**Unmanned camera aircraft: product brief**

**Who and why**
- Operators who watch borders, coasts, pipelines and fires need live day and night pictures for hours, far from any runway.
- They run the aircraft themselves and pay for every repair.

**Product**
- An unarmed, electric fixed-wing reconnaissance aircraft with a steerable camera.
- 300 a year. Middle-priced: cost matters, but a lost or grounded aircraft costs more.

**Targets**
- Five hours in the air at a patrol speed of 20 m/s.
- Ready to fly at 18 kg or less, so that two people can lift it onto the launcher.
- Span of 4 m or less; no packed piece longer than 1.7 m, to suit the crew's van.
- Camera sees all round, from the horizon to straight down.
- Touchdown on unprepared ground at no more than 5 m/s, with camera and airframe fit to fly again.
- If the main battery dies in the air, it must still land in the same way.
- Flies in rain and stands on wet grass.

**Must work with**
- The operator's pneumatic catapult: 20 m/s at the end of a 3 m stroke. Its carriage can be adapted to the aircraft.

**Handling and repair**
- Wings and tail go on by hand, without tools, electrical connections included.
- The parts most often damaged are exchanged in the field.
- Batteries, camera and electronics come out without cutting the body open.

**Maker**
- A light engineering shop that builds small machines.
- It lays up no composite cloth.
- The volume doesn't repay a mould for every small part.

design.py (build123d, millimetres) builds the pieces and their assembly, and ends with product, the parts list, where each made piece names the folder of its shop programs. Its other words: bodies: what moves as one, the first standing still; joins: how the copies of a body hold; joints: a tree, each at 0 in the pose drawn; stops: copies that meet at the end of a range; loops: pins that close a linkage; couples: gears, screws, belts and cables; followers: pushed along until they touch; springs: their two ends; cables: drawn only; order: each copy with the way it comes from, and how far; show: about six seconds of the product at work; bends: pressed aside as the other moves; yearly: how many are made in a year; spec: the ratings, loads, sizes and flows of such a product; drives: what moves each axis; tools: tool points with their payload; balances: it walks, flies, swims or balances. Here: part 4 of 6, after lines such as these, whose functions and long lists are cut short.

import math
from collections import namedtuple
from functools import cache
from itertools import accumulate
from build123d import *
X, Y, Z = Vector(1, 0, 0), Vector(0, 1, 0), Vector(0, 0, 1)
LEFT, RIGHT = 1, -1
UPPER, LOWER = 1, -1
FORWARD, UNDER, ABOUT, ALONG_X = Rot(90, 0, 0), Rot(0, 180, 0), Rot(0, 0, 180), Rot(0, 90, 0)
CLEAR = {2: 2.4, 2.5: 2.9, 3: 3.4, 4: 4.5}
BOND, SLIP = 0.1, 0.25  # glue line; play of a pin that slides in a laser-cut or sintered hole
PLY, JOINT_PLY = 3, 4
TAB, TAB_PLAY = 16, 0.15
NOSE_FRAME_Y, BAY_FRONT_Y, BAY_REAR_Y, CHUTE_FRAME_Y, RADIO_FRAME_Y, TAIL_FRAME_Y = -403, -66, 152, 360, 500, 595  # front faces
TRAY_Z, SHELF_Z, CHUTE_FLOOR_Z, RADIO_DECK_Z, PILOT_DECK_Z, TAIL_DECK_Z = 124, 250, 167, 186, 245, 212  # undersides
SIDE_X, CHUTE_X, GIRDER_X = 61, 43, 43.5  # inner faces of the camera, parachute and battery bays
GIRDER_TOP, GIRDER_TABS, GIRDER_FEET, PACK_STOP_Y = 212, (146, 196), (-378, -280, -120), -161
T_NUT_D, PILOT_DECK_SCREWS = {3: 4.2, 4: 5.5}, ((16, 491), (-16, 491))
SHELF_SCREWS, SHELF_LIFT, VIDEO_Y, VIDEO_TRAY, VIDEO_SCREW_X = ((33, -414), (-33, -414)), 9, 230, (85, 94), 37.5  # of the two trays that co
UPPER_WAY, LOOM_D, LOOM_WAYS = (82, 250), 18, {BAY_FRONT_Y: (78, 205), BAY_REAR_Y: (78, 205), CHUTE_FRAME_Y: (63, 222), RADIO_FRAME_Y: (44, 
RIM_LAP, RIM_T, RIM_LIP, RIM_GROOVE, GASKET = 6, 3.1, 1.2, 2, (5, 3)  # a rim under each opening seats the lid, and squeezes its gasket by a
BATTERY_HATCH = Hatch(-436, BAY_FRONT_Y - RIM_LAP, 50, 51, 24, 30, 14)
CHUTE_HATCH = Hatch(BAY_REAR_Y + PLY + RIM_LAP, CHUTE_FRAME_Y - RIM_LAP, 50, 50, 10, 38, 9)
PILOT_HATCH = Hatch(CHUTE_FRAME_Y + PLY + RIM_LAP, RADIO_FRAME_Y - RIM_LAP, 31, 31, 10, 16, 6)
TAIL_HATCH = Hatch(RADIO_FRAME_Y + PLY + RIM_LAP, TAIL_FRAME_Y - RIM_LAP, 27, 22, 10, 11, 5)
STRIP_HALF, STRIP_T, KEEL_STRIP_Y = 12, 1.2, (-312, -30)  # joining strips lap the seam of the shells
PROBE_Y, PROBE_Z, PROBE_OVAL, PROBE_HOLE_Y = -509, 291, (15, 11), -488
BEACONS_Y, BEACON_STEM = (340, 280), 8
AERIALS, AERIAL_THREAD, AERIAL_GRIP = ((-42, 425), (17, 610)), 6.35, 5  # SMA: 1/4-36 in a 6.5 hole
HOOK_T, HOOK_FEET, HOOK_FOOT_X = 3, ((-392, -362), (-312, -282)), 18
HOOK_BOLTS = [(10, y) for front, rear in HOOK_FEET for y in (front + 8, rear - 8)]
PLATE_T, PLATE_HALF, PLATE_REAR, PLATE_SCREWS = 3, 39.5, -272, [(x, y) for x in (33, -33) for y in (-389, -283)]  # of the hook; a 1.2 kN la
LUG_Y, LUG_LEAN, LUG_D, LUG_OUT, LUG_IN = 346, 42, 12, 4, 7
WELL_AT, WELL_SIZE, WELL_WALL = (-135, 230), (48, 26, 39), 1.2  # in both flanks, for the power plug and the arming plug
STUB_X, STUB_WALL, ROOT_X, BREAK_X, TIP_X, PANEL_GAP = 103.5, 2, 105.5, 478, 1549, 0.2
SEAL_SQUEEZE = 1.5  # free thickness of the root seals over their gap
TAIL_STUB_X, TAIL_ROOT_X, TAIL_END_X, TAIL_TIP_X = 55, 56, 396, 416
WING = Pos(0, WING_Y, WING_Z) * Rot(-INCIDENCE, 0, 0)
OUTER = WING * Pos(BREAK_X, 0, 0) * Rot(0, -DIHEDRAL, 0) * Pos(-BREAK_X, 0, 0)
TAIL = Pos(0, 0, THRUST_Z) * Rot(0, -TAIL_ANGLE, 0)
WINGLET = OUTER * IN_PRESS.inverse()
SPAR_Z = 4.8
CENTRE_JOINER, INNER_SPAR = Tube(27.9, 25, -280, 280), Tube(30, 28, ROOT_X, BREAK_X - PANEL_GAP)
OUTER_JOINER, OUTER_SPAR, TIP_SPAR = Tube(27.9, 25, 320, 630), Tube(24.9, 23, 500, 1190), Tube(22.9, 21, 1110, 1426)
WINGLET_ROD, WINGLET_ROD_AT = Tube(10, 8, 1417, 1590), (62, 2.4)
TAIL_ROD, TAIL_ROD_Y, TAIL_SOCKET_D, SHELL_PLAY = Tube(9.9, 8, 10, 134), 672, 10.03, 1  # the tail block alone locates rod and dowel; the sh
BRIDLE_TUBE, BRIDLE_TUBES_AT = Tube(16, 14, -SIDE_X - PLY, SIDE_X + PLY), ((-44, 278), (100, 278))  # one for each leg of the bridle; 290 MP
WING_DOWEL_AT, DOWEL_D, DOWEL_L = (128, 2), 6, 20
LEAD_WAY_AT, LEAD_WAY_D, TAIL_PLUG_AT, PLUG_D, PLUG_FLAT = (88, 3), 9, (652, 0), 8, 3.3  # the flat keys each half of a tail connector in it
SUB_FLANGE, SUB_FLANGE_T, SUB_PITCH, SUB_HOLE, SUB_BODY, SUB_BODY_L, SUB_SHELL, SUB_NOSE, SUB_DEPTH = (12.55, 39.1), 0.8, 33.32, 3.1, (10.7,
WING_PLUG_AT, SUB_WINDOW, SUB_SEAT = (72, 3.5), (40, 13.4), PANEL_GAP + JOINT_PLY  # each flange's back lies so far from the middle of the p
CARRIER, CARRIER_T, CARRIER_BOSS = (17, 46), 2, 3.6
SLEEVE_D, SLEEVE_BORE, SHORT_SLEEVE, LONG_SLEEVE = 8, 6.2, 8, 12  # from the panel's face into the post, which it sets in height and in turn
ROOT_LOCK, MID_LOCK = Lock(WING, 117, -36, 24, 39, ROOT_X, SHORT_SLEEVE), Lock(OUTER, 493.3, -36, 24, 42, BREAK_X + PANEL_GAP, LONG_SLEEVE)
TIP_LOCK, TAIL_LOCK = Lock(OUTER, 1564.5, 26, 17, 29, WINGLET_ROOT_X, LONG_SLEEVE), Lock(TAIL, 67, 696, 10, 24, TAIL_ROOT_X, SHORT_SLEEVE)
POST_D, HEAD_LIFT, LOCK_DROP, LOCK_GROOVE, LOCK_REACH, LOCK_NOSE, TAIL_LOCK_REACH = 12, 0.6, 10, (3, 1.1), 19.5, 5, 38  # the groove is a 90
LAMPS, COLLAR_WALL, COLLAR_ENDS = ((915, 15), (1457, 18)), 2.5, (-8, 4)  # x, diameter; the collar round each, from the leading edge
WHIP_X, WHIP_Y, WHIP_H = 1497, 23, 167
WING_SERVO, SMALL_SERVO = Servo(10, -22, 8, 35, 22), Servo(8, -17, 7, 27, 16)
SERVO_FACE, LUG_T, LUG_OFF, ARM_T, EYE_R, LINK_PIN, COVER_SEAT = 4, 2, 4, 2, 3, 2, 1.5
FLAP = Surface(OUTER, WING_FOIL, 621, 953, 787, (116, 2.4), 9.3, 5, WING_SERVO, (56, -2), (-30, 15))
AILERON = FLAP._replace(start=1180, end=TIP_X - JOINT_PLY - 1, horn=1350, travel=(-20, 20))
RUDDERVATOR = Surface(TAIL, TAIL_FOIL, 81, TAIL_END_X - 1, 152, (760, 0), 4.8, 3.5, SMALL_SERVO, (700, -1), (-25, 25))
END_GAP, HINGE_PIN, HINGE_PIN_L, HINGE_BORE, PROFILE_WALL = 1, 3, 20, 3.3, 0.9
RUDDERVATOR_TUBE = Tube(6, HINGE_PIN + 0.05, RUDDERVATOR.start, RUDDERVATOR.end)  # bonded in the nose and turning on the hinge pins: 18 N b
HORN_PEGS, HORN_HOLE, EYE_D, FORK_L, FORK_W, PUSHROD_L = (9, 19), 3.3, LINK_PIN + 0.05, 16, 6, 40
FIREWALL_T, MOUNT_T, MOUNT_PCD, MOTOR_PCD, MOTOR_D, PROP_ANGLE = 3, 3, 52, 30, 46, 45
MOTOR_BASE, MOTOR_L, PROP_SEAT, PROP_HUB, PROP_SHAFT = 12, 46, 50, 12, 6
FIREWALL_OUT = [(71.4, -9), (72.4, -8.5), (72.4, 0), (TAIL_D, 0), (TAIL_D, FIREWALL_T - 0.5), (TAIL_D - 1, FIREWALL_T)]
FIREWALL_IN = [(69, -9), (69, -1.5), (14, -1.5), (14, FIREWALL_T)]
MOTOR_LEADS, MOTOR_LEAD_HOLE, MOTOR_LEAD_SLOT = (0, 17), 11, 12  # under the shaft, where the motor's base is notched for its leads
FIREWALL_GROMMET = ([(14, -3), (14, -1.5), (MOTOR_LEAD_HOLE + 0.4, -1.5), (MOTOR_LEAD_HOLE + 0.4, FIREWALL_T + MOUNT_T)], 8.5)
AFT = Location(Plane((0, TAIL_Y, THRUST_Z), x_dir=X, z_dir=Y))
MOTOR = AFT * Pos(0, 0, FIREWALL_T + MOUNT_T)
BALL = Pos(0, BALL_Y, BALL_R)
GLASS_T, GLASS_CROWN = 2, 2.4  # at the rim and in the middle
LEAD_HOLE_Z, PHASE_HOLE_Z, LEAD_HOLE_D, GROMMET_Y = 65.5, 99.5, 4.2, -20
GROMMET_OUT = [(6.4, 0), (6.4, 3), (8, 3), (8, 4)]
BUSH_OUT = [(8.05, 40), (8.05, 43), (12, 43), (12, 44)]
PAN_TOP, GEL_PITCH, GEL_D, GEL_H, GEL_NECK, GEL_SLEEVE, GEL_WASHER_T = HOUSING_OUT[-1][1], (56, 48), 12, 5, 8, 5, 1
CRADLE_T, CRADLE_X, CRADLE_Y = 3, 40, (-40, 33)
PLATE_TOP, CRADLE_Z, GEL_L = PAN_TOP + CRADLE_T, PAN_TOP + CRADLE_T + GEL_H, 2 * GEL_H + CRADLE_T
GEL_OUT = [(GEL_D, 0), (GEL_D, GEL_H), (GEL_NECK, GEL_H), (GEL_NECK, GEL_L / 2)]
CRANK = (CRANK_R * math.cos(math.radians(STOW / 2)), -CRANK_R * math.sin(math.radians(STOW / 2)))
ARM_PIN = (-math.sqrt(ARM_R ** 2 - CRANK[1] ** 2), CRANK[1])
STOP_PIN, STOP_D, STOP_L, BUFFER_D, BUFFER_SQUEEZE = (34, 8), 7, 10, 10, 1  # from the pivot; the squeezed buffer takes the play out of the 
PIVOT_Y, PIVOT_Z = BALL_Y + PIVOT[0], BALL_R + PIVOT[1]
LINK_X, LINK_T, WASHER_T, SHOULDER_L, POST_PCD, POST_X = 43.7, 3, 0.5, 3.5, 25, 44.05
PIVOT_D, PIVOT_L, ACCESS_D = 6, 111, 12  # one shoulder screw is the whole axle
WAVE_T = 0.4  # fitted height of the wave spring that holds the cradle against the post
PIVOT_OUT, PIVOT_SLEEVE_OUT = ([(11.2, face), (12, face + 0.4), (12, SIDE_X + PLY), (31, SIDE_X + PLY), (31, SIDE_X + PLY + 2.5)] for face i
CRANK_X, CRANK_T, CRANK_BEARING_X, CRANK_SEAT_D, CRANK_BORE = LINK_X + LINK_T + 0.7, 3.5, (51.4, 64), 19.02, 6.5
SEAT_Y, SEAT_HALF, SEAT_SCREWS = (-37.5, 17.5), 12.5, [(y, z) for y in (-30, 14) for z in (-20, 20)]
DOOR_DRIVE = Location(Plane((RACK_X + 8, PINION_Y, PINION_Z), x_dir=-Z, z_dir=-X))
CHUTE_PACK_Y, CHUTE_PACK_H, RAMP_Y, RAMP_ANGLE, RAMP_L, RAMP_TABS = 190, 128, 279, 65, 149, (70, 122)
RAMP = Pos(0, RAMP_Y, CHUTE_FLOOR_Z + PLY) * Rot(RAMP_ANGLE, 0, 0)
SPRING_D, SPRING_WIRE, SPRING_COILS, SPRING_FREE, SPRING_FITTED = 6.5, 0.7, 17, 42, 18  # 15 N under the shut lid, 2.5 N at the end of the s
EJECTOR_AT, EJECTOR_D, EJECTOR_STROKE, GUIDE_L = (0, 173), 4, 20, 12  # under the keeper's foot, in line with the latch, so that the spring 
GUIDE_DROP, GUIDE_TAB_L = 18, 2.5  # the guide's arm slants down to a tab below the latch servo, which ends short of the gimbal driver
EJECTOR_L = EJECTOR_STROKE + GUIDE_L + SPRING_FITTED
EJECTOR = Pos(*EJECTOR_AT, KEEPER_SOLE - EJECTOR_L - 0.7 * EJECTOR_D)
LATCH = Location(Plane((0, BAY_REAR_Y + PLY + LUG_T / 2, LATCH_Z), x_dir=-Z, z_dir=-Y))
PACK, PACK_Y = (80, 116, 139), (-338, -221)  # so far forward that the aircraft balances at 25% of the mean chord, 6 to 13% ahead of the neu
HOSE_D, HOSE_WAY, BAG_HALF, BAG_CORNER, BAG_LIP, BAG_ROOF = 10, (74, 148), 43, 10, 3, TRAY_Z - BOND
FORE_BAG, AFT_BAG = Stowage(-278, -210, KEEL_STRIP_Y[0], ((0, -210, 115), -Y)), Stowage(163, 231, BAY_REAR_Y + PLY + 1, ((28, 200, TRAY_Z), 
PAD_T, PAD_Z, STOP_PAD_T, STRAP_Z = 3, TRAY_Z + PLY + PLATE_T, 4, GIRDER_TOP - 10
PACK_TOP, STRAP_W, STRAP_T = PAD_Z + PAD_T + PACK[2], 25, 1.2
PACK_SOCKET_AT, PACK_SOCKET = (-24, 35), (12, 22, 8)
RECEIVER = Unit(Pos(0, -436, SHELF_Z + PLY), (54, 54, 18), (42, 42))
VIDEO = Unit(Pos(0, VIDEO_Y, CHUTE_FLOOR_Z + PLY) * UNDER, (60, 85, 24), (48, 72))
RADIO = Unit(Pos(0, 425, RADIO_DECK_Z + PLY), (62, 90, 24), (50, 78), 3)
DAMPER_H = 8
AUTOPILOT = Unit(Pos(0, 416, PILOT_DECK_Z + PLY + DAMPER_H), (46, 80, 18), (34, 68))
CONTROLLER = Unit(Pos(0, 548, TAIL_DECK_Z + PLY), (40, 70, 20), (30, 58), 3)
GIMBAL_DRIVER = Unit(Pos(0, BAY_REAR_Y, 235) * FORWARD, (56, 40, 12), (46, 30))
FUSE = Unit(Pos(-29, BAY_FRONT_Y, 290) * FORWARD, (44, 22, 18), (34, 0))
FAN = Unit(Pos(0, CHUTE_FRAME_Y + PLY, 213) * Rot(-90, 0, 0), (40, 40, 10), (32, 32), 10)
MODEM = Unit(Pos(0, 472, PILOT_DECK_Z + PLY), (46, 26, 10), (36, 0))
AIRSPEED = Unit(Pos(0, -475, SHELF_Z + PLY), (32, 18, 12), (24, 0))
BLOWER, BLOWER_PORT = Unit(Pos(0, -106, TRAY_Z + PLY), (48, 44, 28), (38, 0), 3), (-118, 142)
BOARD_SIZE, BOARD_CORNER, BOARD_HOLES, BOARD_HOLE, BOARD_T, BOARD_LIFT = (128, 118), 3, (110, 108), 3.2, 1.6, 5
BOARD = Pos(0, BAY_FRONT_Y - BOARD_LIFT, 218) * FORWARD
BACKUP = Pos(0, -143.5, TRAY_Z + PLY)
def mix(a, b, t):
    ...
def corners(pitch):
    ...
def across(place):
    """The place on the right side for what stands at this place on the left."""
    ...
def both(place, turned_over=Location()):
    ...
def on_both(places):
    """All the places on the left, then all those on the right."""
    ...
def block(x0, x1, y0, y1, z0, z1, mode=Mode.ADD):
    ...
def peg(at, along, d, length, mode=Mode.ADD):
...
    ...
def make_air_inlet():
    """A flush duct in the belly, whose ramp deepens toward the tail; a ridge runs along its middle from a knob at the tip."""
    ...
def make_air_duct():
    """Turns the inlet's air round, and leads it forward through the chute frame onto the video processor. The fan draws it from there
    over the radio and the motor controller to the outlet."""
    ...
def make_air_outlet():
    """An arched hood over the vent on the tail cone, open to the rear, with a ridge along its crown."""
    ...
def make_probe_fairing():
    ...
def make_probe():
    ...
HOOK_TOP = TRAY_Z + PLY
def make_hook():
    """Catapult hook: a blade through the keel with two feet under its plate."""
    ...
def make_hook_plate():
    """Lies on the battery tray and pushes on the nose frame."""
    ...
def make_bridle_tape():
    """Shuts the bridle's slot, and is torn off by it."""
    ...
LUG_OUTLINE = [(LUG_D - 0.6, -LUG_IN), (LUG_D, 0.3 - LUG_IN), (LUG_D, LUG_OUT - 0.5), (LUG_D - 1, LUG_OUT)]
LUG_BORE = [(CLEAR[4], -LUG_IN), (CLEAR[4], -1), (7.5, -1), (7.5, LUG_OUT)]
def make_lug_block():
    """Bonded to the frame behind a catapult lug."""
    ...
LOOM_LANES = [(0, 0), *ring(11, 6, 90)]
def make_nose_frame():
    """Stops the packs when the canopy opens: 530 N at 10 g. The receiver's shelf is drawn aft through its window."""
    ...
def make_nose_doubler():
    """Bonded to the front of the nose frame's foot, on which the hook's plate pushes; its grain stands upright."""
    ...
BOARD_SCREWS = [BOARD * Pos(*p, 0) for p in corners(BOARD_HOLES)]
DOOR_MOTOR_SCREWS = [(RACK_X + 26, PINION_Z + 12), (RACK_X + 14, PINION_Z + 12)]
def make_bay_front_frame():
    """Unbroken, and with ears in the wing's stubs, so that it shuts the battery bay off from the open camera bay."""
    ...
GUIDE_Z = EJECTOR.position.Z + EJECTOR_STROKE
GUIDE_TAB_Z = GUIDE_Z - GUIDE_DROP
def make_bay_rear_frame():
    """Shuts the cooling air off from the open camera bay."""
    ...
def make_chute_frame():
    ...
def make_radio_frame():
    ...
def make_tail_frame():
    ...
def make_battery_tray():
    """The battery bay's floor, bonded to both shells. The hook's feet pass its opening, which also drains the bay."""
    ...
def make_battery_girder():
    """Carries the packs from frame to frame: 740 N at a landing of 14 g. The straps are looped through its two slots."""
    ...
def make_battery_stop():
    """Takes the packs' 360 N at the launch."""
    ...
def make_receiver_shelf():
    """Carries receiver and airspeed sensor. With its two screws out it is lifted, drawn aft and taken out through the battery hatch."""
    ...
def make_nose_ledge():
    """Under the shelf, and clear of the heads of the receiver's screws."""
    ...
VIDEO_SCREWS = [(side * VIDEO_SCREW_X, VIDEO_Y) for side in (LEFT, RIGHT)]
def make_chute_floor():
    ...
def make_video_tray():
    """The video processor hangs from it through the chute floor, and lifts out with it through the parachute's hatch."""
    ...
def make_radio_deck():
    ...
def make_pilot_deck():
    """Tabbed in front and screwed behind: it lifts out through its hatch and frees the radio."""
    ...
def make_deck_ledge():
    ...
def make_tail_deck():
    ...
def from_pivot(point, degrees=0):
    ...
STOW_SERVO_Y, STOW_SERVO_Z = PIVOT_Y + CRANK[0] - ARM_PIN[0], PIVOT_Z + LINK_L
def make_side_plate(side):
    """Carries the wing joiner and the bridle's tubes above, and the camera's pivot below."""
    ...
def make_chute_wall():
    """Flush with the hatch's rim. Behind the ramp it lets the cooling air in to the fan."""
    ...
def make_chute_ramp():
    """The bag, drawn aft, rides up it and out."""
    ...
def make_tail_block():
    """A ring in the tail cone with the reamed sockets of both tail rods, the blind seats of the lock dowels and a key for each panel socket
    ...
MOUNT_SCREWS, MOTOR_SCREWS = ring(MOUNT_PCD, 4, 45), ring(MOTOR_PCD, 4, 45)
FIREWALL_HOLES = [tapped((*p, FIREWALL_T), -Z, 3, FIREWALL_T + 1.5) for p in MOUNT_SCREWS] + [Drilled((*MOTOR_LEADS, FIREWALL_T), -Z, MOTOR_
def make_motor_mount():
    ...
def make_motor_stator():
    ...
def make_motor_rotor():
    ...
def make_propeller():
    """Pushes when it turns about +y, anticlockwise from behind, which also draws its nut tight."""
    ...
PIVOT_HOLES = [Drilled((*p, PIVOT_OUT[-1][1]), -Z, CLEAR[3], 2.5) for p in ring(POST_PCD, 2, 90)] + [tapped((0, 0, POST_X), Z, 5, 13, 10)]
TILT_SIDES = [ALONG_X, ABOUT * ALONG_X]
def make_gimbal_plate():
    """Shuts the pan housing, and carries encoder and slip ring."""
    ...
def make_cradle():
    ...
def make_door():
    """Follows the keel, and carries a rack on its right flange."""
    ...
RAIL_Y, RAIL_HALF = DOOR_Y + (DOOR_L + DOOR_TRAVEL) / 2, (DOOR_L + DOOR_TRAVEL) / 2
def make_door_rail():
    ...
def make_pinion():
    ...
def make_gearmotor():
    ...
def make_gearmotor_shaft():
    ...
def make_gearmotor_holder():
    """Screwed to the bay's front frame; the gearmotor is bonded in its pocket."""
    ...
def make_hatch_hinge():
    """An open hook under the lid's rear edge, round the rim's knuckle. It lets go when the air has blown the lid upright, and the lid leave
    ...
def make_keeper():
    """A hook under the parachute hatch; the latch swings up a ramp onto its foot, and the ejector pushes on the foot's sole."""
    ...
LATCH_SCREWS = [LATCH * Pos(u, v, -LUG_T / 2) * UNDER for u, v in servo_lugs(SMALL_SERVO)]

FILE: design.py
def make_ejector_guide():
    """Tabbed into the bay's rear frame; the spring stands on it, and the pin's nut stops under it."""
    (x, y), face = EJECTOR_AT, BAY_REAR_Y + PLY
    back, knee, low, high, seat = face + 2, y - 5, GUIDE_TAB_Z - GUIDE_L, GUIDE_TAB_Z + GUIDE_L, GUIDE_Z + GUIDE_L
    with BuildPart() as part:
        block(x - 4.5, x + 4.5, face, back, low, high)
        block(x - 2, x + 2, face - GUIDE_TAB_L, face, GUIDE_TAB_Z - TAB / 2, GUIDE_TAB_Z + TAB / 2)
        with BuildSketch(Plane.YZ.offset(x)):
            Polygon((back, low), (knee, GUIDE_Z), (y, GUIDE_Z), (y, seat), (knee, seat), (back, high), align=None)
        extrude(amount=2, both=True)
        peg((x, y, GUIDE_Z), Z, 9, GUIDE_L)
        bore((x, y, GUIDE_Z), Z, EJECTOR_D + 0.3, GUIDE_L)
    return part.part


def make_chute_pack():
    """The bag is sewn to the bay's shape, and is narrower than its mouth."""
    heel = RAMP_Y + 0.5
    with BuildPart() as part:
        with BuildSketch(Plane.YZ):
            Polygon((CHUTE_PACK_Y, 0), (heel, 0), (heel + CHUTE_PACK_H / math.tan(math.radians(RAMP_ANGLE)), CHUTE_PACK_H), (CHUTE_PACK_Y, CHUTE_PACK_H), align=None)
        extrude(amount=CHUTE_X - 1, both=True)
        fillet(part.edges(), 10)
    return part.part


# ================================================================ bought units, modelled to their outside
def make_battery():
    """With its socket on top, and a webbing handle under which the strap passes."""
    with BuildPart() as part:
        Box(*PACK, align=(Align.CENTER, Align.CENTER, Align.MIN))
        fillet(part.edges().filter_by(Axis.X), 9)
        with BuildSketch(Plane.YZ):
            window(-42, 42, PACK[2] - 14, PACK[2] + 16, 14, Mode.ADD)
            window(-40.5, 40.5, PACK[2] - 14, PACK[2] + 14.5, 12.5)
        extrude(amount=10, both=True)
        with Locations((*PACK_SOCKET_AT, PACK[2])):
            Box(*PACK_SOCKET, align=(Align.CENTER, Align.CENTER, Align.MIN))
    return part.part


def make_battery_pad():
    """One lies on the hook's plate, and two under the rear pack."""
    with BuildSketch() as s:
        RectangleRounded(PACK[0] - 2, PACK[1] - 28, 5)
    return plate(s.sketch, PAD_T)


def make_stop_pad():
    with BuildSketch() as s:
        RectangleRounded(PACK[0] - 2, 100, 5)
    return plate(s.sketch, STOP_PAD_T)


def make_strap():
    """Each end is looped round a girder's top before the packs go in; it is shut over its pack with hook and loop."""
    side, outer = PACK[0] / 2, GIRDER_X + PLY
    with BuildPart() as part:
        with BuildSketch(Plane.XZ):
            window(0, side + STRAP_T, STRAP_Z - STRAP_T, PACK_TOP + STRAP_T, mode=Mode.ADD)
            window(0, outer + STRAP_T, STRAP_Z - STRAP_T, GIRDER_TOP + STRAP_T, mode=Mode.ADD)
            window(-1, side, STRAP_Z - 2, PACK_TOP)
            window(side + STRAP_T, outer, STRAP_Z, GIRDER_TOP)
            mirror(about=Plane.YZ)
        extrude(amount=STRAP_W / 2, both=True)
    return part.part


def make_airbag():
    """Packed."""
    half, top = BAG_HALF - 5, BAG_ROOF - WELL_WALL
    with BuildPart() as part:
        with BuildSketch(Plane.XZ):
            Polygon((0, 99.5), (20, 100.5), (half, 112), (half, top), (0, top), align=None)
            mirror(about=Plane.YZ)
        extrude(amount=(FORE_BAG.rear - FORE_BAG.front) / 2 - 6, both=True)
        fillet(part.edges().filter_by(Axis.Z), 5)
    return part.part


def make_unit(unit, fins=0, sockets=0):
    w, l, h = unit.size
    with BuildPart() as part:
        Box(w, l, h, align=(Align.CENTER, Align.CENTER, Align.MIN))
        fillet(part.edges().filter_by(Axis.Z), 3)
        for k in range(fins):
            x = (k - (fins - 1) / 2) * 6
            block(x - 2, x + 2, -l, l, h - 5, h, Mode.SUBTRACT)
        for k in range(sockets):
            y = (k - (sockets - 1) / 2) * 9
            block(-w / 4, w / 4, y - 2.5, y + 2.5, h - 4, h, Mode.SUBTRACT)
        for p in corners(unit.holes):
            if unit.foot:
                bore((*p, 0), Z, CLEAR[3], unit.foot)
                bore((*p, unit.foot), Z, 7, h)
            else:
                bore((*p, 0), Z, 3, 7)
    return part.part


def make_blower():
    """One port is in its left side; the other, an elbow, reaches through the tray."""
    case, (_, y, z) = make_unit(BLOWER), Vector(0, *BLOWER_PORT) - BLOWER.place.position
    with BuildPart() as part:
        add(case)
        peg((0, y, 0), -Z, HOSE_D + 4, 18)
        peg((BLOWER.size[0] / 2, y, z), X, HOSE_D - 2, 8)
    return part.part


def make_fan():
    side, _, deep = FAN.size
    with BuildPart() as part:
        with BuildSketch():
            RectangleRounded(side, side, 3)
            Circle(side / 2 - 1.5, mode=Mode.SUBTRACT)
            holes(corners(FAN.holes), CLEAR[3])
            Circle(9)
            with PolarLocations(14, 7):
                Rectangle(10.4, 1)
        extrude(amount=deep)
    return part.part


def make_arming_plug():
    with BuildPart() as part:
        block(-10, 10, -5, 5, 0, 14)
        block(-ARMING.size[0] / 4, ARMING.size[0] / 4, -2.52, 2.52, -4, 0)
        with Locations(Pos(0, 0, 14) * FORWARD):
            Torus(6, 2.5, major_angle=180, align=None)
    return part.part


def make_backup_battery():
    with BuildPart() as part:
        Box(54, 28, 14, align=(Align.CENTER, Align.CENTER, Align.MIN))
        fillet(part.edges().filter_by(Axis.X), 3)
    return part.part


def make_power_board():
    with BuildSketch() as s:
        RectangleRounded(*BOARD_SIZE, BOARD_CORNER)
        holes(corners(BOARD_HOLES), BOARD_HOLE)
    return plate(s.sketch, BOARD_T)


def make_aerial(outline):
    with BuildPart() as part:
        spin(outline)
        fillet(part.edges().sort_by(Axis.Z)[-1], 2.5)
        bore((0, 0, 0), Z, AERIAL_THREAD, 6)
    return part.part


STUB_AERIAL = [(18, 0), (18, 2), (9, 3), (8, 8), (6.5, 9), (6.5, 32), (11, 35), (11, 45), (8, 48), (8, 64)]
WHIP_AERIAL = [(13, 0), (13, 6), (6, 52), (5.5, WHIP_H - 15), (8, WHIP_H - 13), (8, WHIP_H)]


def make_lamp(d):
    with BuildPart() as part:
        spin([(d, -22), (d, 5)])
        fillet(part.edges().sort_by(Axis.Z)[-1], d / 3)
    return part.part


def make_beacon():
    """Its soft foot is drawn as it lies on the keel's shallow V; its rubber stem grips the hole and pulls out."""
    rise = 0.7
    with BuildPart() as part:
        spin([(30, -rise), (30, 2), (24, 2), (24, 7)])
        fillet(part.edges().sort_by(Axis.Z)[-1], 4.5)
        with BuildSketch(Plane.XZ):
            Polygon((-16, -rise), (16, -rise), (0, BOND), align=None)
        extrude(amount=16, both=True, mode=Mode.SUBTRACT)
        peg((0, 0, 1), -Z, BEACON_STEM + BOND + 0.05, 9)
    return part.part


HEADS = {"ISO4762": {2: (3.8, 2), 2.5: (4.5, 2.5), 3: (5.5, 3), 4: (7, 4)}, "ISO7380": {2.5: (4.7, 1.5), 3: (5.7, 1.65)}, "TAPPING": {2.2: (4.2, 1.83), 2.9: (5.5, 2.41)}}


def make_screw(standard, d, length):
    if standard == "ISO10642":
        return round_piece([(d, -length), (d, -0.62 * d), (2.24 * d, 0)])
    across_head, high = HEADS[standard][d]
    with BuildPart() as part:
        spin([(d, -length), (d, 0), (across_head, 0), (across_head, high)])
        fillet(part.edges().sort_by(Axis.Z)[-1], 0.25 if standard == "ISO4762" else high * 0.7)
        with BuildSketch(Plane.XY.offset(high)):
            RegularPolygon(d * 0.33, 6, major_radius=False)
        extrude(amount=-high * 0.55, mode=Mode.SUBTRACT)
    return part.part


def make_nut(d, flats, high):
    with BuildPart() as part:
        with BuildSketch():
            RegularPolygon(flats / 2, 6, major_radius=False)
        extrude(amount=high * 0.74)
        peg((0, 0, 0), Z, flats * 0.94, high)
        bore((0, 0, 0), Z, d, high)
    return part.part


def make_pin(d, length):
    return round_piece([(d, 0), (d, length)])


def keyed(outside, inside=None):
    """Half of a tail panel's connector, with a flat along its body."""
    with BuildPart() as part:
        spin(outside, inside)
        block(-PLUG_D, PLUG_D, PLUG_FLAT, PLUG_D, outside[0][1], outside[-1][1], Mode.SUBTRACT)
    return part.part


def make_tail_plug():
    """Its nose has more play in the socket than the panel has on its pins."""
    return keyed([(3.1, -5), (4.5, -4.3), (4.5, 0), (PLUG_D, 0), (PLUG_D, 12)])


def make_tail_socket():
    return keyed([(PLUG_D, -14), (PLUG_D, 0)], [(0, -14), (0, -6), (5.1, -6), (5.1, -0.4), (5.9, 0)])


def make_d_sub(male):
    """z = 0 is the flange's back. Its holes let it float until it is screwed tight, mated. The contacts aren't drawn"""
    with BuildPart() as part:
        with BuildSketch():
            RectangleRounded(*SUB_FLANGE, 1)
            holes(corners((0, SUB_PITCH)), SUB_HOLE)
        extrude(amount=SUB_FLANGE_T)
        with BuildSketch():
            RectangleRounded(*SUB_BODY, 2.5)
        extrude(amount=-SUB_BODY_L)
        for size, mode in (([s + 0.8 for s in SUB_SHELL], Mode.ADD), (SUB_SHELL, Mode.SUBTRACT)) if male else ((SUB_NOSE, Mode.ADD),):
            with BuildSketch(Plane.XY.offset(SUB_FLANGE_T)) as dee:
                Trapezoid(size[1] + 0.8, size[0], 80, rotation=90 if male else -90)
                fillet(dee.vertices(), 0.3 * size[0])
            extrude(amount=SUB_DEPTH, mode=mode)
    return part.part


def make_aerial_socket():
    return round_piece([(9, -10), (9, -AERIAL_GRIP), (AERIAL_THREAD, -AERIAL_GRIP), (AERIAL_THREAD, 5.5)])


def make_damper():
    """Rubber bobbin: a stud above and a thread below."""
    return round_piece([(8, 0), (8, DAMPER_H), (3, DAMPER_H), (3, DAMPER_H + 5)], [(3, 0), (3, 4), (0, 4), (0, DAMPER_H + 5)])


def make_buffer():
    return round_piece([(BUFFER_D, 0), (BUFFER_D, 12)], [(3, 0), (3, 6), (0, 6), (0, 12)])


def make_shoulder_screw(d, shoulder, size, reach):
    """z = 0 is the shoulder's face."""
    head = shoulder + 0.7 * d
    with BuildPart() as part:
        spin([(size, -reach), (size, 0), (d - 0.03, 0), (d - 0.03, shoulder), (d + 3.5, shoulder), (d + 3.5, head)])
        with BuildSketch(Plane.XY.offset(head)):
            RegularPolygon(d / 4, 6, major_radius=False)
        extrude(amount=-0.45 * d, mode=Mode.SUBTRACT)
    return part.part


def make_t_nut(size):
    """Its flange lies under z = 0; its prongs aren't drawn"""
    flange, barrel = 3 * size + 1, T_NUT_D[size] + 0.04
    return round_piece([(flange, -0.8), (flange, 0), (barrel, 0), (barrel, PLY - 0.2)], size)


def make_blanking_plug():
    return round_piece([(ACCESS_D - 1, -3.5), (ACCESS_D + 1, -1.5), (ACCESS_D, -1.5), (ACCESS_D, 0), (ACCESS_D + 4, 0), (ACCESS_D + 3, 0.8)])


def make_loom_grommet():
    with BuildPart() as part:
        spin([(LOOM_D + 0.4, -PLY), (LOOM_D + 0.4, 0), (LOOM_D + 4, 0), (LOOM_D + 4, 1.5)])
        for lane in LOOM_LANES:
            bore((*lane, -PLY), Z, 4.4, PLY + 1.5)
    return part.part


def make_spring():
    return sleeve(SPRING_D, SPRING_D - 2 * SPRING_WIRE, 0, SPRING_FITTED)


# ================================================================ where the copies stand
SURFACES, LIDS, PANEL_LOCKS = (FLAP, AILERON, RUDDERVATOR), (BATTERY_HATCH, PILOT_HATCH, TAIL_HATCH), (ROOT_LOCK, MID_LOCK, TIP_LOCK, TAIL_LOCK)
SPAR_LINE = WING * Pos(0, 0, SPAR_Z)
TAIL_PLUG = TAIL * Pos((TAIL_STUB_X + TAIL_ROOT_X) / 2, *TAIL_PLUG_AT) * ALONG_X
SUB_SOCKETS = [WING * Pos(x - SUB_SEAT, *WING_PLUG_AT) * ALONG_X for x in (ROOT_X - PANEL_GAP, BREAK_X)]
SUB_PLUGS = [frame * Pos(x + SUB_SEAT, *WING_PLUG_AT) * ALONG_X * UNDER for frame, x in ((WING, ROOT_X - PANEL_GAP), (OUTER, BREAK_X))]
CARRIERS = [SUB_SOCKETS[0] * Pos(0, 0, -CARRIER_T - CARRIER_BOSS) * UNDER, SUB_SOCKETS[1], *SUB_PLUGS]
SUB_SCREWS = [place * Pos(*p, SUB_FLANGE_T) for place in SUB_SOCKETS + SUB_PLUGS for p in corners((0, SUB_PITCH))]
WING_DOWELS = [WING * Pos(x, *WING_DOWEL_AT) * ALONG_X for x in (STUB_RIB_X, RIBS["Inner end rib"].x)]
AERIAL_PLACES = [*(aerial_place(*at) for at in AERIALS), across(OUTER * WHIP_FOOT)]
SCREWED_UNITS = {"Receiver": RECEIVER, "Video processor": VIDEO, "Gimbal driver": GIMBAL_DRIVER, "Fuse holder": FUSE, "Arming socket": ARMING, "Airspeed sensor": AIRSPEED,
                 "Power socket": POWER, "Command modem": MODEM}
SPRING = EJECTOR * Pos(0, 0, EJECTOR_L - SPRING_FITTED)
DAMPERS = [AUTOPILOT.place * Pos(*p, -DAMPER_H) for p in corners(AUTOPILOT.holes)]
PIVOT_SIDES = [Pos(0, PIVOT_Y, PIVOT_Z) * side for side in TILT_SIDES]
TILT_ENDS = [BALL * side for side in TILT_SIDES]
STOW_SERVO, STOP = Pos(0, STOW_SERVO_Y, STOW_SERVO_Z), Pos(-CRADLE_X - CRADLE_T, *from_pivot(STOP_PIN)) * TILT_SIDES[1]
LINK_ENDS = [Pos(CRADLE_X + CRADLE_T, *from_pivot(CRANK)) * TILT_SIDES[0], STOW_SERVO * Pos(CRANK_X, *ARM_PIN) * TILT_SIDES[1]]
STOW_CRANK = STOW_SERVO * ALONG_X * Rot(0, 0, math.degrees(math.atan2(ARM_PIN[0], -ARM_PIN[1])))
NUT_SEATS = {  # the T-nuts in each plywood piece
    **{name: [u.place * Pos(*p, -PLY) for p in corners(u.holes)] for name, u in (("Chute frame", FAN), ("Radio deck", RADIO), ("Tail deck", CONTROLLER), ("Battery tray", BLOWER))},
    "Deck ledge": [Pos(*p, PILOT_DECK_Z - PLY) for p in PILOT_DECK_SCREWS], "Nose ledge": [Pos(*p, SHELF_Z - PLY) for p in SHELF_SCREWS],
    "Chute floor": [Pos(*p, CHUTE_FLOOR_Z) for p in VIDEO_SCREWS], "Left side plate": [STOW_SERVO * Pos(SIDE_X + PLY, *p) * TILT_SIDES[1] for p in SEAT_SCREWS]}
T_NUTS, FAN_NUTS, PLATE_NUTS = sum(NUT_SEATS.values(), []), NUT_SEATS["Chute frame"], [Pos(*p, TRAY_Z) for p in PLATE_SCREWS]
GEL_MOUNTS = [BALL * Pos(*p, PLATE_TOP) for p in corners(GEL_PITCH)]
PLATE_BOLTS = [side * Pos(*h.at) for side in PIVOT_SIDES for h in PIVOT_HOLES[:-1]]
LEAD_SLEEVES = [Pos(3, 0, LEAD_HOLE_Z) * ALONG_X, Pos(0, -24, PHASE_HOLE_Z) * FORWARD]
PROPELLER = MOTOR * Pos(0, 0, PROP_SEAT)


def servo_screws(surface):
    return [servo_place(surface) * Pos(*p, -LUG_T / 2 - COVER_SEAT) * UNDER for p in servo_lugs(surface.servo)]


def web_places(surface):
    return both(surface.frame * Pos(0, web_y(surface) + PLY / 2, 0), ABOUT)


def seat(eye):
    return BALL * Pos(eye.x, eye.seat + GLASS_T, eye.z) * FORWARD


if __name__ == "__main__":
    clevis, link_pin, hinge_pin = make_clevis(), make_pin(LINK_PIN, FORK_W), make_pin(HINGE_PIN, HINGE_PIN_L)
    button_m3 = {length: make_screw("ISO7380", 3, length) for length in (6, 8, 12, 16, 20)}
    tapping = {length: make_screw("TAPPING", 2.2, length) for length in (6.5, 8, 9.5)}
    button_m25, nut_m2, nut_m3, insert_m4 = make_screw("ISO7380", 2.5, 5), make_nut(2, 4, 1.6), make_nut(3, 5.5, 4), sleeve(5, 4, -6, 0)
    assembly = Compound(children=[
        make_shell(LEFT),  # Left shell-1
        make_shell(RIGHT),  # Right shell-1
        Pos(0, NOSE_FRAME_Y, 0) * make_nose_frame(),  # Nose frame-1
        Pos(0, NOSE_FRAME_Y - PLY, 0) * make_nose_doubler(),  # Nose doubler-1
        Pos(0, BAY_FRONT_Y, 0) * make_bay_front_frame(),  # Bay front frame-1
        Pos(0, BAY_REAR_Y, 0) * make_bay_rear_frame(),  # Bay rear frame-1
        Pos(0, CHUTE_FRAME_Y, 0) * make_chute_frame(),  # Chute frame-1
        Pos(0, RADIO_FRAME_Y, 0) * make_radio_frame(),  # Radio frame-1
        Pos(0, TAIL_FRAME_Y, 0) * make_tail_frame(),  # Tail frame-1
        Pos(0, 0, TRAY_Z) * make_battery_tray(),  # Battery tray-1
        *[p * make_battery_girder() for p in both(Pos(GIRDER_X + PLY / 2, 0, 0))],  # Battery girder
        Pos(0, PACK_STOP_Y, 0) * make_battery_stop(),  # Battery stop-1
        Pos(0, NOSE_FRAME_Y + PLY + STOP_PAD_T, 200) * FORWARD * make_stop_pad(),  # Stop pad-1
        make_nose_strip(),  # Nose strip-1
        make_keel_strip(FORE_BAG.rear + RIM_LAP + SLIP, KEEL_STRIP_Y[1]),  # Keel strip-1
        make_keel_strip(AFT_BAG.rear + RIM_LAP + SLIP, CHUTE_FRAME_Y - 1),  # Belly strip-1
        make_bag_well(FORE_BAG),  # Fore bag well-1
        make_bag_well(AFT_BAG),  # Aft bag well-1
        make_bag_cover(FORE_BAG),  # Fore bag cover-1
        make_bag_cover(AFT_BAG),  # Aft bag cover-1
        *[Pos(0, (bag.front + bag.rear) / 2, 0) * make_airbag() for bag in (FORE_BAG, AFT_BAG)],  # Airbag
        BLOWER.place * make_blower(),  # Blower-1
        *[Pos(0, *p) * make_tube(BRIDLE_TUBE) for p in BRIDLE_TUBES_AT],  # Bridle tube
        *[Pos(side * LOOM_WAYS[BAY_FRONT_Y][0], BAY_FRONT_Y, LOOM_WAYS[BAY_FRONT_Y][1]) * FORWARD * make_loom_grommet() for side in (LEFT, RIGHT)],  # Loom grommet
        Pos(0, 0, SHELF_Z) * make_receiver_shelf(),  # Receiver shelf-1
        Pos(0, 0, SHELF_Z - PLY) * make_nose_ledge(),  # Nose ledge-1
        Pos(0, 0, CHUTE_FLOOR_Z) * make_chute_floor(),  # Chute floor-1
        Pos(0, 0, CHUTE_FLOOR_Z + PLY) * make_video_tray(),  # Video tray-1
        Pos(0, 0, RADIO_DECK_Z) * make_radio_deck(),  # Radio deck-1
        Pos(0, 0, PILOT_DECK_Z) * make_pilot_deck(),  # Pilot deck-1
        Pos(0, 0, PILOT_DECK_Z - PLY) * make_deck_ledge(),  # Deck ledge-1
        *[p * make_t_nut(3) for p in T_NUTS],  # T-nut
        *[p * Pos(0, 0, 2 * PLY) * button_m3[8] for p in T_NUTS[len(FAN_NUTS):]],  # Deck screw
        Pos(0, 0, TAIL_DECK_Z) * make_tail_deck(),  # Tail deck-1
        Pos(SIDE_X + PLY / 2, 0, 0) * make_side_plate(LEFT),  # Left side plate-1
        Pos(-SIDE_X - PLY / 2, 0, 0) * make_side_plate(RIGHT),  # Right side plate-1
        *[p * make_chute_wall() for p in both(Pos(CHUTE_X + PLY / 2, 0, 0))],  # Chute wall
        RAMP * make_chute_ramp(),  # Chute ramp-1
        *[p * make_stub_rib() for p in both(WING * Pos(STUB_RIB_X + JOINT_PLY / 2, 0, 0))],  # Stub rib
        make_tail_block(),  # Tail block-1
        make_air_inlet(),  # Air inlet-1
        make_air_duct(),  # Air duct-1
        FAN.place * make_fan(),  # Fan-1
        *[p * Pos(0, 0, PLY + FAN.foot) * button_m3[16] for p in FAN_NUTS],  # Fan screw
        make_air_outlet(),  # Air outlet-1
        make_probe_fairing(),  # Probe fairing-1

        Pos(0, PROBE_Y, PROBE_Z) * FORWARD * make_probe(),  # Air-data probe-1
        *[p * make_beacon() for p in BEACONS],  # Beacon
        *[p * make_blanking_plug() for p in ACCESS],  # Blanking plug
        *[p * make_aerial_socket() for p in AERIAL_PLACES],  # Aerial socket
        *[p * make_aerial(STUB_AERIAL) for p in AERIAL_PLACES[:2]],  # Stub aerial
        AERIAL_PLACES[2] * make_aerial(WHIP_AERIAL),  # Whip aerial-1
        make_hook(),  # Catapult hook-1
        Pos(0, 0, HOOK_TOP) * make_hook_plate(),  # Hook plate-1
        *[Pos(*p, PAD_Z) * make_screw("ISO10642", 4, 12) for p in HOOK_BOLTS],  # Hook screw
        *[Pos(*p, PAD_Z) * make_screw("ISO10642", 4, 8) for p in PLATE_SCREWS],  # Tray screw
        *[p * make_t_nut(4) for p in PLATE_NUTS],  # Tray nut
        *[Pos(*p, HOOK_TOP - HOOK_T) * UNDER * make_nut(4, 7, 5) for p in HOOK_BOLTS],  # Hook nut
        *[p * make_lug_block() for p in both(lug_place())],  # Lug block
        *[p * Pos(0, 0, -LUG_IN) * insert_m4 for p in both(lug_place())],  # Lug insert
        *[p * round_piece(LUG_OUTLINE, LUG_BORE) for p in both(lug_place())],  # Catapult lug
        *[p * Pos(0, 0, LUG_BORE[1][1]) * make_screw("ISO4762", 4, 12) for p in both(lug_place())],  # Lug screw
        make_lid(BATTERY_HATCH),  # Battery hatch-1
        make_lid(PILOT_HATCH),  # Pilot hatch-1
        make_lid(TAIL_HATCH),  # Tail hatch-1
        make_rim(BATTERY_HATCH),  # Battery hatch rim-1
        make_rim(PILOT_HATCH),  # Pilot hatch rim-1
        make_rim(TAIL_HATCH),  # Tail hatch rim-1
        make_rim(CHUTE_HATCH),  # Parachute hatch rim-1
        make_gasket(BATTERY_HATCH),  # Battery hatch gasket-1
        make_gasket(PILOT_HATCH),  # Pilot hatch gasket-1
        make_gasket(TAIL_HATCH),  # Tail hatch gasket-1
        make_gasket(CHUTE_HATCH),  # Parachute hatch gasket-1
        make_hatch_block(BATTERY_HATCH),  # Battery hatch block-1
        make_hatch_block(PILOT_HATCH),  # Pilot hatch block-1
        make_hatch_block(TAIL_HATCH),  # Tail hatch block-1
        *[tongue_place(h) * make_tongue() for h in LIDS],  # Tongue
        *[nut_place(h) * insert_m4 for h in LIDS],  # Hatch insert
        *[fastener_place(h) * make_wing_screw() for h in LIDS],  # Wing screw
        make_lid(CHUTE_HATCH),  # Parachute hatch-1
        make_hatch_hinge(),  # Hatch hinge-1
        make_keeper(),  # Keeper-1
        make_ejector_guide(),  # Ejector guide-1
        EJECTOR * make_shoulder_screw(EJECTOR_D, EJECTOR_L, 3, 8),  # Ejector pin-1
        EJECTOR * UNDER * nut_m3,  # Ejector nut-1
        make_bridle_tape(),  # Bridle tape-1
        SPRING * make_spring(),  # Hatch spring-1
        LATCH * make_servo_case(SMALL_SERVO),  # Latch servo-1
        LATCH * make_servo_output(SMALL_SERVO),  # Latch arm-1
        *[p * make_screw("ISO4762", 2, 8) for p in LATCH_SCREWS],  # Latch screw
        *[p * Pos(0, 0, -LUG_T - PLY) * UNDER * nut_m2 for p in LATCH_SCREWS],  # Latch nut
        Pos(0, 0, CHUTE_FLOOR_Z + 2 * PLY) * make_chute_pack(),  # Parachute-1
        *[Pos(0, PACK_Y[k], PAD_Z - low) * make_battery_pad() for k, low in ((0, 0), (1, PAD_T), (1, 0))],  # Battery pad
        *[Pos(0, y, PACK_TOP - PACK[2]) * make_battery() for y in PACK_Y],  # Battery
        *[Pos(0, y, 0) * make_strap() for y in PACK_Y],  # Battery strap
        RECEIVER.place * make_unit(RECEIVER),  # Receiver-1
        VIDEO.place * make_unit(VIDEO, fins=9),  # Video processor-1
        RADIO.place * make_unit(RADIO, fins=9),  # Radio-1
        CONTROLLER.place * make_unit(CONTROLLER, fins=6),  # Motor controller-1
        GIMBAL_DRIVER.place * make_unit(GIMBAL_DRIVER, sockets=3),  # Gimbal driver-1
        FUSE.place * make_unit(FUSE),  # Fuse holder-1
        ARMING.place * make_unit(ARMING, sockets=1),  # Arming socket-1
        ARMING.place * Pos(0, 0, ARMING.size[2]) * make_arming_plug(),  # Arming plug-1
        POWER.place * make_unit(POWER, sockets=1),  # Power socket-1
        POWER.place * Pos(0, 0, POWER.size[2]) * make_arming_plug(),  # Power plug-1
        *[p * make_plug_well() for p in WELLS],  # Plug well
        MODEM.place * make_unit(MODEM),  # Command modem-1
        AIRSPEED.place * make_unit(AIRSPEED),  # Airspeed sensor-1
        *[u.place * Pos(*p, -PLY) * UNDER * button_m3[8] for u in SCREWED_UNITS.values() for p in corners(u.holes)],  # Unit screw
        AUTOPILOT.place * make_unit(AUTOPILOT, sockets=7),  # Autopilot-1
        *[p * make_damper() for p in DAMPERS],  # Damper
        *[p * Pos(0, 0, -PLY) * UNDER * button_m3[6] for p in DAMPERS],  # Damper screw
        BACKUP * make_backup_battery(),  # Backup battery-1
        BOARD * make_power_board(),  # Power board-1
        *[p * sleeve(6, 3.2, -BOARD_LIFT, 0) for p in BOARD_SCREWS],  # Board spacer
        *[p * Pos(0, 0, BOARD_T) * button_m3[16] for p in BOARD_SCREWS],  # Board screw
        *[p * Pos(0, 0, -BOARD_LIFT - PLY) * UNDER * nut_m3 for p in BOARD_SCREWS],  # Board nut

        SPAR_LINE * make_tube(CENTRE_JOINER),  # Centre joiner-1
        *[p * make_tube(INNER_SPAR) for p in both(SPAR_LINE, UNDER)],  # Inner spar
        *[p * make_tube(OUTER_JOINER) for p in both(SPAR_LINE, UNDER)],  # Outer joiner
        *[p * make_tube(OUTER_SPAR) for p in both(SPAR_LINE, UNDER)],  # Outer spar
        *[p * make_tube(TIP_SPAR) for p in both(SPAR_LINE, UNDER)],  # Tip spar
        *[p * make_tube(WINGLET_ROD) for p in both(OUTER * Pos(0, *WINGLET_ROD_AT), UNDER)],  # Winglet rod
        *[p * make_tube(TAIL_ROD) for p in both(TAIL * Pos(0, TAIL_ROD_Y, 0), UNDER)],  # Tail rod
        WING * make_inner_skin(LEFT, UPPER),  # Left inner upper skin-1
        WING * make_inner_skin(LEFT, LOWER),  # Left inner lower skin-1
        WING * make_inner_skin(RIGHT, UPPER),  # Right inner upper skin-1
        WING * make_inner_skin(RIGHT, LOWER),  # Right inner lower skin-1
        OUTER * make_outer_skin(LEFT, UPPER),  # Left outer upper skin-1
        OUTER * make_outer_skin(LEFT, LOWER),  # Left outer lower skin-1
        across(OUTER) * make_outer_skin(RIGHT, UPPER),  # Right outer upper skin-1
        across(OUTER) * make_outer_skin(RIGHT, LOWER),  # Right outer lower skin-1
        TAIL * make_tail_skin(LEFT, UPPER),  # Left tail upper skin-1
        TAIL * make_tail_skin(LEFT, LOWER),  # Left tail lower skin-1
        across(TAIL) * make_tail_skin(RIGHT, UPPER),  # Right tail upper skin-1
        across(TAIL) * make_tail_skin(RIGHT, LOWER),  # Right tail lower skin-1
        WINGLET * make_winglet_skin(LEFT, UPPER),  # Left winglet upper skin-1
        WINGLET * make_winglet_skin(LEFT, LOWER),  # Left winglet lower skin-1
        across(WINGLET) * make_winglet_skin(RIGHT, UPPER),  # Right winglet upper skin-1
        across(WINGLET) * make_winglet_skin(RIGHT, LOWER),  # Right winglet lower skin-1
        *[p * make_tail_tip() for p in both(TAIL * Pos(TAIL_END_X, 0, 0), UNDER)],  # Tail tip
        *ribs("Root rib"),  # Root rib
        *ribs("Inner rib"),  # Inner rib
        *ribs("Inner end rib"),  # Inner end rib
        *ribs("Outer root rib"),  # Outer root rib
        *ribs("Flap inner rib"),  # Flap inner rib
        *ribs("Flap servo rib"),  # Flap servo rib
        *ribs("Flap outer rib"),  # Flap outer rib
        *ribs("Aileron inner rib"),  # Aileron inner rib
        *ribs("Aileron servo rib"),  # Aileron servo rib
        *ribs("Spar end rib"),  # Spar end rib
        *ribs("Tip rib"),  # Tip rib
        *ribs("Winglet root rib"),  # Winglet root rib
        *ribs("Winglet rib"),  # Winglet rib
        *ribs("Tail root rib"),  # Tail root rib
        *ribs("Tail hinge rib"),  # Tail hinge rib
        *ribs("Tail servo rib"),  # Tail servo rib
        *ribs("Tail outer rib"),  # Tail outer rib
        *[p * make_rear_web(FLAP) for p in web_places(FLAP)],  # Flap web
        *[p * make_rear_web(AILERON) for p in web_places(AILERON)],  # Aileron web
        *[p * make_rear_web(RUDDERVATOR) for p in web_places(RUDDERVATOR)],  # Ruddervator web
        *[p * make_wing_seal() for p in both(WING * Pos(mix(STUB_X, ROOT_X, SEAL_SQUEEZE / 2), 0, 0))],  # Wing root seal
        *[p * make_tail_seal() for p in both(TAIL * Pos(mix(TAIL_STUB_X, TAIL_ROOT_X, SEAL_SQUEEZE / 2), 0, 0))],  # Tail root seal
        *[p * make_lock_post(ROOT_LOCK) for p in both(lock_place(ROOT_LOCK), ABOUT)],  # Root lock post
        *[p * make_lock_post(MID_LOCK) for p in both(lock_place(MID_LOCK), ABOUT)],  # Mid lock post
        *[p * make_lock_post(TIP_LOCK) for p in both(lock_place(TIP_LOCK), ABOUT)],  # Tip lock post
        *[p * make_lock_post(TAIL_LOCK) for p in both(lock_place(TAIL_LOCK), ABOUT)],  # Tail lock post
        *[p * sleeve(SLEEVE_D, SLEEVE_BORE, 0, SHORT_SLEEVE) for p in on_both([lock_sleeve_place(k) for k in (ROOT_LOCK, TAIL_LOCK)])],  # Short lock sleeve
        *[p * sleeve(SLEEVE_D, SLEEVE_BORE, 0, LONG_SLEEVE) for p in on_both([lock_sleeve_place(k) for k in (MID_LOCK, TIP_LOCK)])],  # Long lock sleeve
        *[p * make_lock_screw() for p in on_both([lock_place(k) for k in PANEL_LOCKS])],  # Lock screw
        *[p * make_lock_dowel() for p in on_both([lock_dowel_place(k) for k in PANEL_LOCKS[:3]])],  # Wing lock dowel
        *[p * make_lock_dowel(TAIL_LOCK_REACH, False) for p in both(lock_dowel_place(TAIL_LOCK))],  # Tail lock dowel
        *[p * make_pin(DOWEL_D, DOWEL_L) for p in on_both(WING_DOWELS)],  # Incidence pin
        *[p * make_d_sub(False) for p in on_both(SUB_SOCKETS)],  # Panel socket
        *[p * make_d_sub(True) for p in on_both(SUB_PLUGS)],  # Panel plug
        *[p * make_plug_carrier() for p in on_both(CARRIERS)],  # Plug carrier
        *[p * tapping[6.5] for p in on_both(SUB_SCREWS)],  # Connector screw
        *[p * make_tail_socket() for p in both(TAIL_PLUG)],  # Tail socket
        *[p * make_tail_plug() for p in both(TAIL_PLUG)],  # Tail plug
        *[p * make_lamp(LAMPS[0][1]) for p in both(OUTER * lamp_place(LAMPS[0][0]))],  # Inner lamp
        *[p * make_lamp(LAMPS[1][1]) for p in both(OUTER * lamp_place(LAMPS[1][0]))],  # Outer lamp
        OUTER * make_lamp_collar(LAMPS[0], LEFT),  # Left inner lamp collar-1
        OUTER * make_lamp_collar(LAMPS[1], LEFT),  # Left outer lamp collar-1
        across(OUTER) * make_lamp_collar(LAMPS[0], RIGHT),  # Right inner lamp collar-1
        across(OUTER) * make_lamp_collar(LAMPS[1], RIGHT),  # Right outer lamp collar-1
        *[p * make_surface(FLAP) for p in both(hinge_place(FLAP))],  # Flap
        hinge_place(AILERON) * make_surface(AILERON, LEFT),  # Left aileron-1
        across(hinge_place(AILERON)) * make_surface(AILERON, RIGHT),  # Right aileron-1
        hinge_place(RUDDERVATOR) * make_surface(RUDDERVATOR, LEFT),  # Left ruddervator-1
        across(hinge_place(RUDDERVATOR)) * make_surface(RUDDERVATOR, RIGHT),  # Right ruddervator-1
        *[p * make_tube(RUDDERVATOR_TUBE) for p in both(hinge_place(RUDDERVATOR, 0), UNDER)],  # Ruddervator tube
        *[p * hinge_pin for p in on_both([q for s in SURFACES for q in hinge_pin_places(s)])],  # Hinge pin
        *[p * make_horn(FLAP) for p in on_both([hinge_place(s, s.horn) for s in SURFACES[:2]])],  # Wing horn
        *[p * make_horn(RUDDERVATOR) for p in both(hinge_place(RUDDERVATOR, RUDDERVATOR.horn))],  # Tail horn
        *[both(servo_place(s), UNDER)[k] * make_servo_case(WING_SERVO) for k in (0, 1) for s in SURFACES[:2]],  # Wing servo
        *[both(servo_place(s), ABOUT)[k] * make_servo_output(WING_SERVO) for k in (0, 1) for s in SURFACES[:2]],  # Wing servo arm
        *[p * make_servo_case(SMALL_SERVO) for p in both(servo_place(RUDDERVATOR), UNDER)],  # Tail servo
        *[p * make_servo_output(SMALL_SERVO) for p in both(servo_place(RUDDERVATOR), ABOUT)],  # Tail servo arm
        *[p * tapping[9.5] for p in on_both([q for s in SURFACES[:2] for q in servo_screws(s)])],  # Wing servo screw
        *[p * tapping[8] for p in on_both(servo_screws(RUDDERVATOR))],  # Tail servo screw
        OUTER * make_servo_frame(FLAP, LEFT),  # Left flap servo frame-1
        OUTER * make_servo_cover(FLAP, LEFT),  # Left flap servo cover-1
        OUTER * make_servo_frame(AILERON, LEFT),  # Left aileron servo frame-1
        OUTER * make_servo_cover(AILERON, LEFT),  # Left aileron servo cover-1
        TAIL * make_servo_frame(RUDDERVATOR, LEFT),  # Left ruddervator servo frame-1
        TAIL * make_servo_cover(RUDDERVATOR, LEFT),  # Left ruddervator servo cover-1
        across(OUTER) * make_servo_frame(FLAP, RIGHT),  # Right flap servo frame-1
        across(OUTER) * make_servo_cover(FLAP, RIGHT),  # Right flap servo cover-1
        across(OUTER) * make_servo_frame(AILERON, RIGHT),  # Right aileron servo frame-1
        across(OUTER) * make_servo_cover(AILERON, RIGHT),  # Right aileron servo cover-1
        across(TAIL) * make_servo_frame(RUDDERVATOR, RIGHT),  # Right ruddervator servo frame-1
        across(TAIL) * make_servo_cover(RUDDERVATOR, RIGHT),  # Right ruddervator servo cover-1
        *[p * round_piece([(2, -PUSHROD_L), (2, 0)]) for p in on_both([pushrod_place(s) for s in SURFACES])],  # Pushrod
        *[p * clevis for p in on_both([q for s in SURFACES for q in link_eyes(s)])],  # Clevis
        *[p * Pos(0, 0, FORK_L) * nut_m2 for p in on_both([q for s in SURFACES for q in link_eyes(s)])],  # Clevis nut
        *[p * Pos(-FORK_W / 2, 0, 0) * ALONG_X * link_pin for p in on_both([q for s in SURFACES for q in link_eyes(s)])],  # Clevis pin

        AFT * round_piece(FIREWALL_OUT, FIREWALL_IN, FIREWALL_HOLES),  # Firewall-1
        AFT * Pos(*MOTOR_LEADS, 0) * round_piece(*FIREWALL_GROMMET),  # Firewall grommet-1
        AFT * Pos(0, 0, FIREWALL_T) * make_motor_mount(),  # Motor mount-1
        *[MOTOR * Pos(*p, 0) * make_screw("ISO4762", 3, 8) for p in MOUNT_SCREWS],  # Mount screw
        *[MOTOR * Pos(*p, -MOUNT_T) * UNDER * make_screw("ISO10642", 4, 8) for p in MOTOR_SCREWS],  # Motor screw
        MOTOR * make_motor_stator(),  # Motor stator-1
        MOTOR * make_motor_rotor(),  # Motor rotor-1
        PROPELLER * Rot(0, 0, -PROP_ANGLE) * make_propeller(),  # Propeller-1
        PROPELLER * Pos(0, 0, PROP_HUB) * sleeve(12, 6.4, 0, 1.6),  # Propeller washer-1
        PROPELLER * Pos(0, 0, PROP_HUB + 1.6) * make_nut(PROP_SHAFT, 10, 7),  # Propeller nut-1

        make_door(),  # Belly door-1
        *[p * make_door_rail() for p in both(Pos(0, RAIL_Y, 0), ABOUT)],  # Door rail
        make_gearmotor_holder(),  # Gearmotor holder-1
        *[Pos(x, BAY_FRONT_Y, z) * FORWARD * make_screw("TAPPING", 2.9, 9.5) for x, z in DOOR_MOTOR_SCREWS],  # Holder screw
        DOOR_DRIVE * make_gearmotor(),  # Door gearmotor-1
        DOOR_DRIVE * make_gearmotor_shaft(),  # Door gearmotor shaft-1
        DOOR_DRIVE * make_pinion(),  # Pinion-1
        DOOR_DRIVE * Pos(5, 0, 3) * ALONG_X * round_piece([(2, -4), (2, 0)]),  # Pinion set screw-1

        BALL * make_cradle(),  # Cradle-1
        BALL * Pos(0, 0, PAN_TOP) * make_gimbal_plate(),  # Gimbal plate-1
        *[p * end * round_piece(GEL_OUT, GEL_SLEEVE) for end in (Location(), Pos(0, 0, GEL_L) * UNDER) for p in GEL_MOUNTS],  # Gel bush
        *[p * sleeve(GEL_SLEEVE, 3.2, 0, GEL_L) for p in GEL_MOUNTS],  # Gel sleeve
        *[p * Pos(0, 0, GEL_L) * sleeve(GEL_D, 3.2, 0, GEL_WASHER_T) for p in GEL_MOUNTS],  # Gel washer
        *[p * Pos(0, 0, GEL_L + GEL_WASHER_T) * button_m3[20] for p in GEL_MOUNTS],  # Gel screw
        BALL * Pos(0, GROMMET_Y, PAN_TOP) * round_piece(GROMMET_OUT, 4.2),  # Grommet-1
        *[p * round_piece(BUSH_OUT, PIVOT_D) for p in PIVOT_SIDES],  # Pivot bush
        PIVOT_SIDES[0] * round_piece(PIVOT_OUT, None, PIVOT_HOLES),  # Pivot post-1
        PIVOT_SIDES[1] * round_piece(PIVOT_SLEEVE_OUT, PIVOT_D, PIVOT_HOLES[:-1]),  # Pivot sleeve-1
        PIVOT_SIDES[1] * Pos(0, 0, BUSH_OUT[-1][1]) * sleeve(11, PIVOT_D + 0.2, 0, WAVE_T),  # Wave spring-1
        PIVOT_SIDES[0] * Pos(0, 0, POST_X) * UNDER * make_shoulder_screw(PIVOT_D, PIVOT_L, 5, 8),  # Pivot screw-1
        *[p * button_m3[12] for p in PLATE_BOLTS],  # Plate screw
        *[p * Pos(0, 0, -PLY - 2.5) * UNDER * nut_m3 for p in PLATE_BOLTS],  # Plate nut
        STOP * sleeve(STOP_D, 4.3, 0, STOP_L),  # Stop sleeve-1
        STOP * Pos(0, 0, STOP_L) * make_screw("ISO4762", 4, 20),  # Stop screw-1
        STOP * Pos(0, 0, -CRADLE_T) * UNDER * make_nut(4, 7, 5),  # Stop nut-1
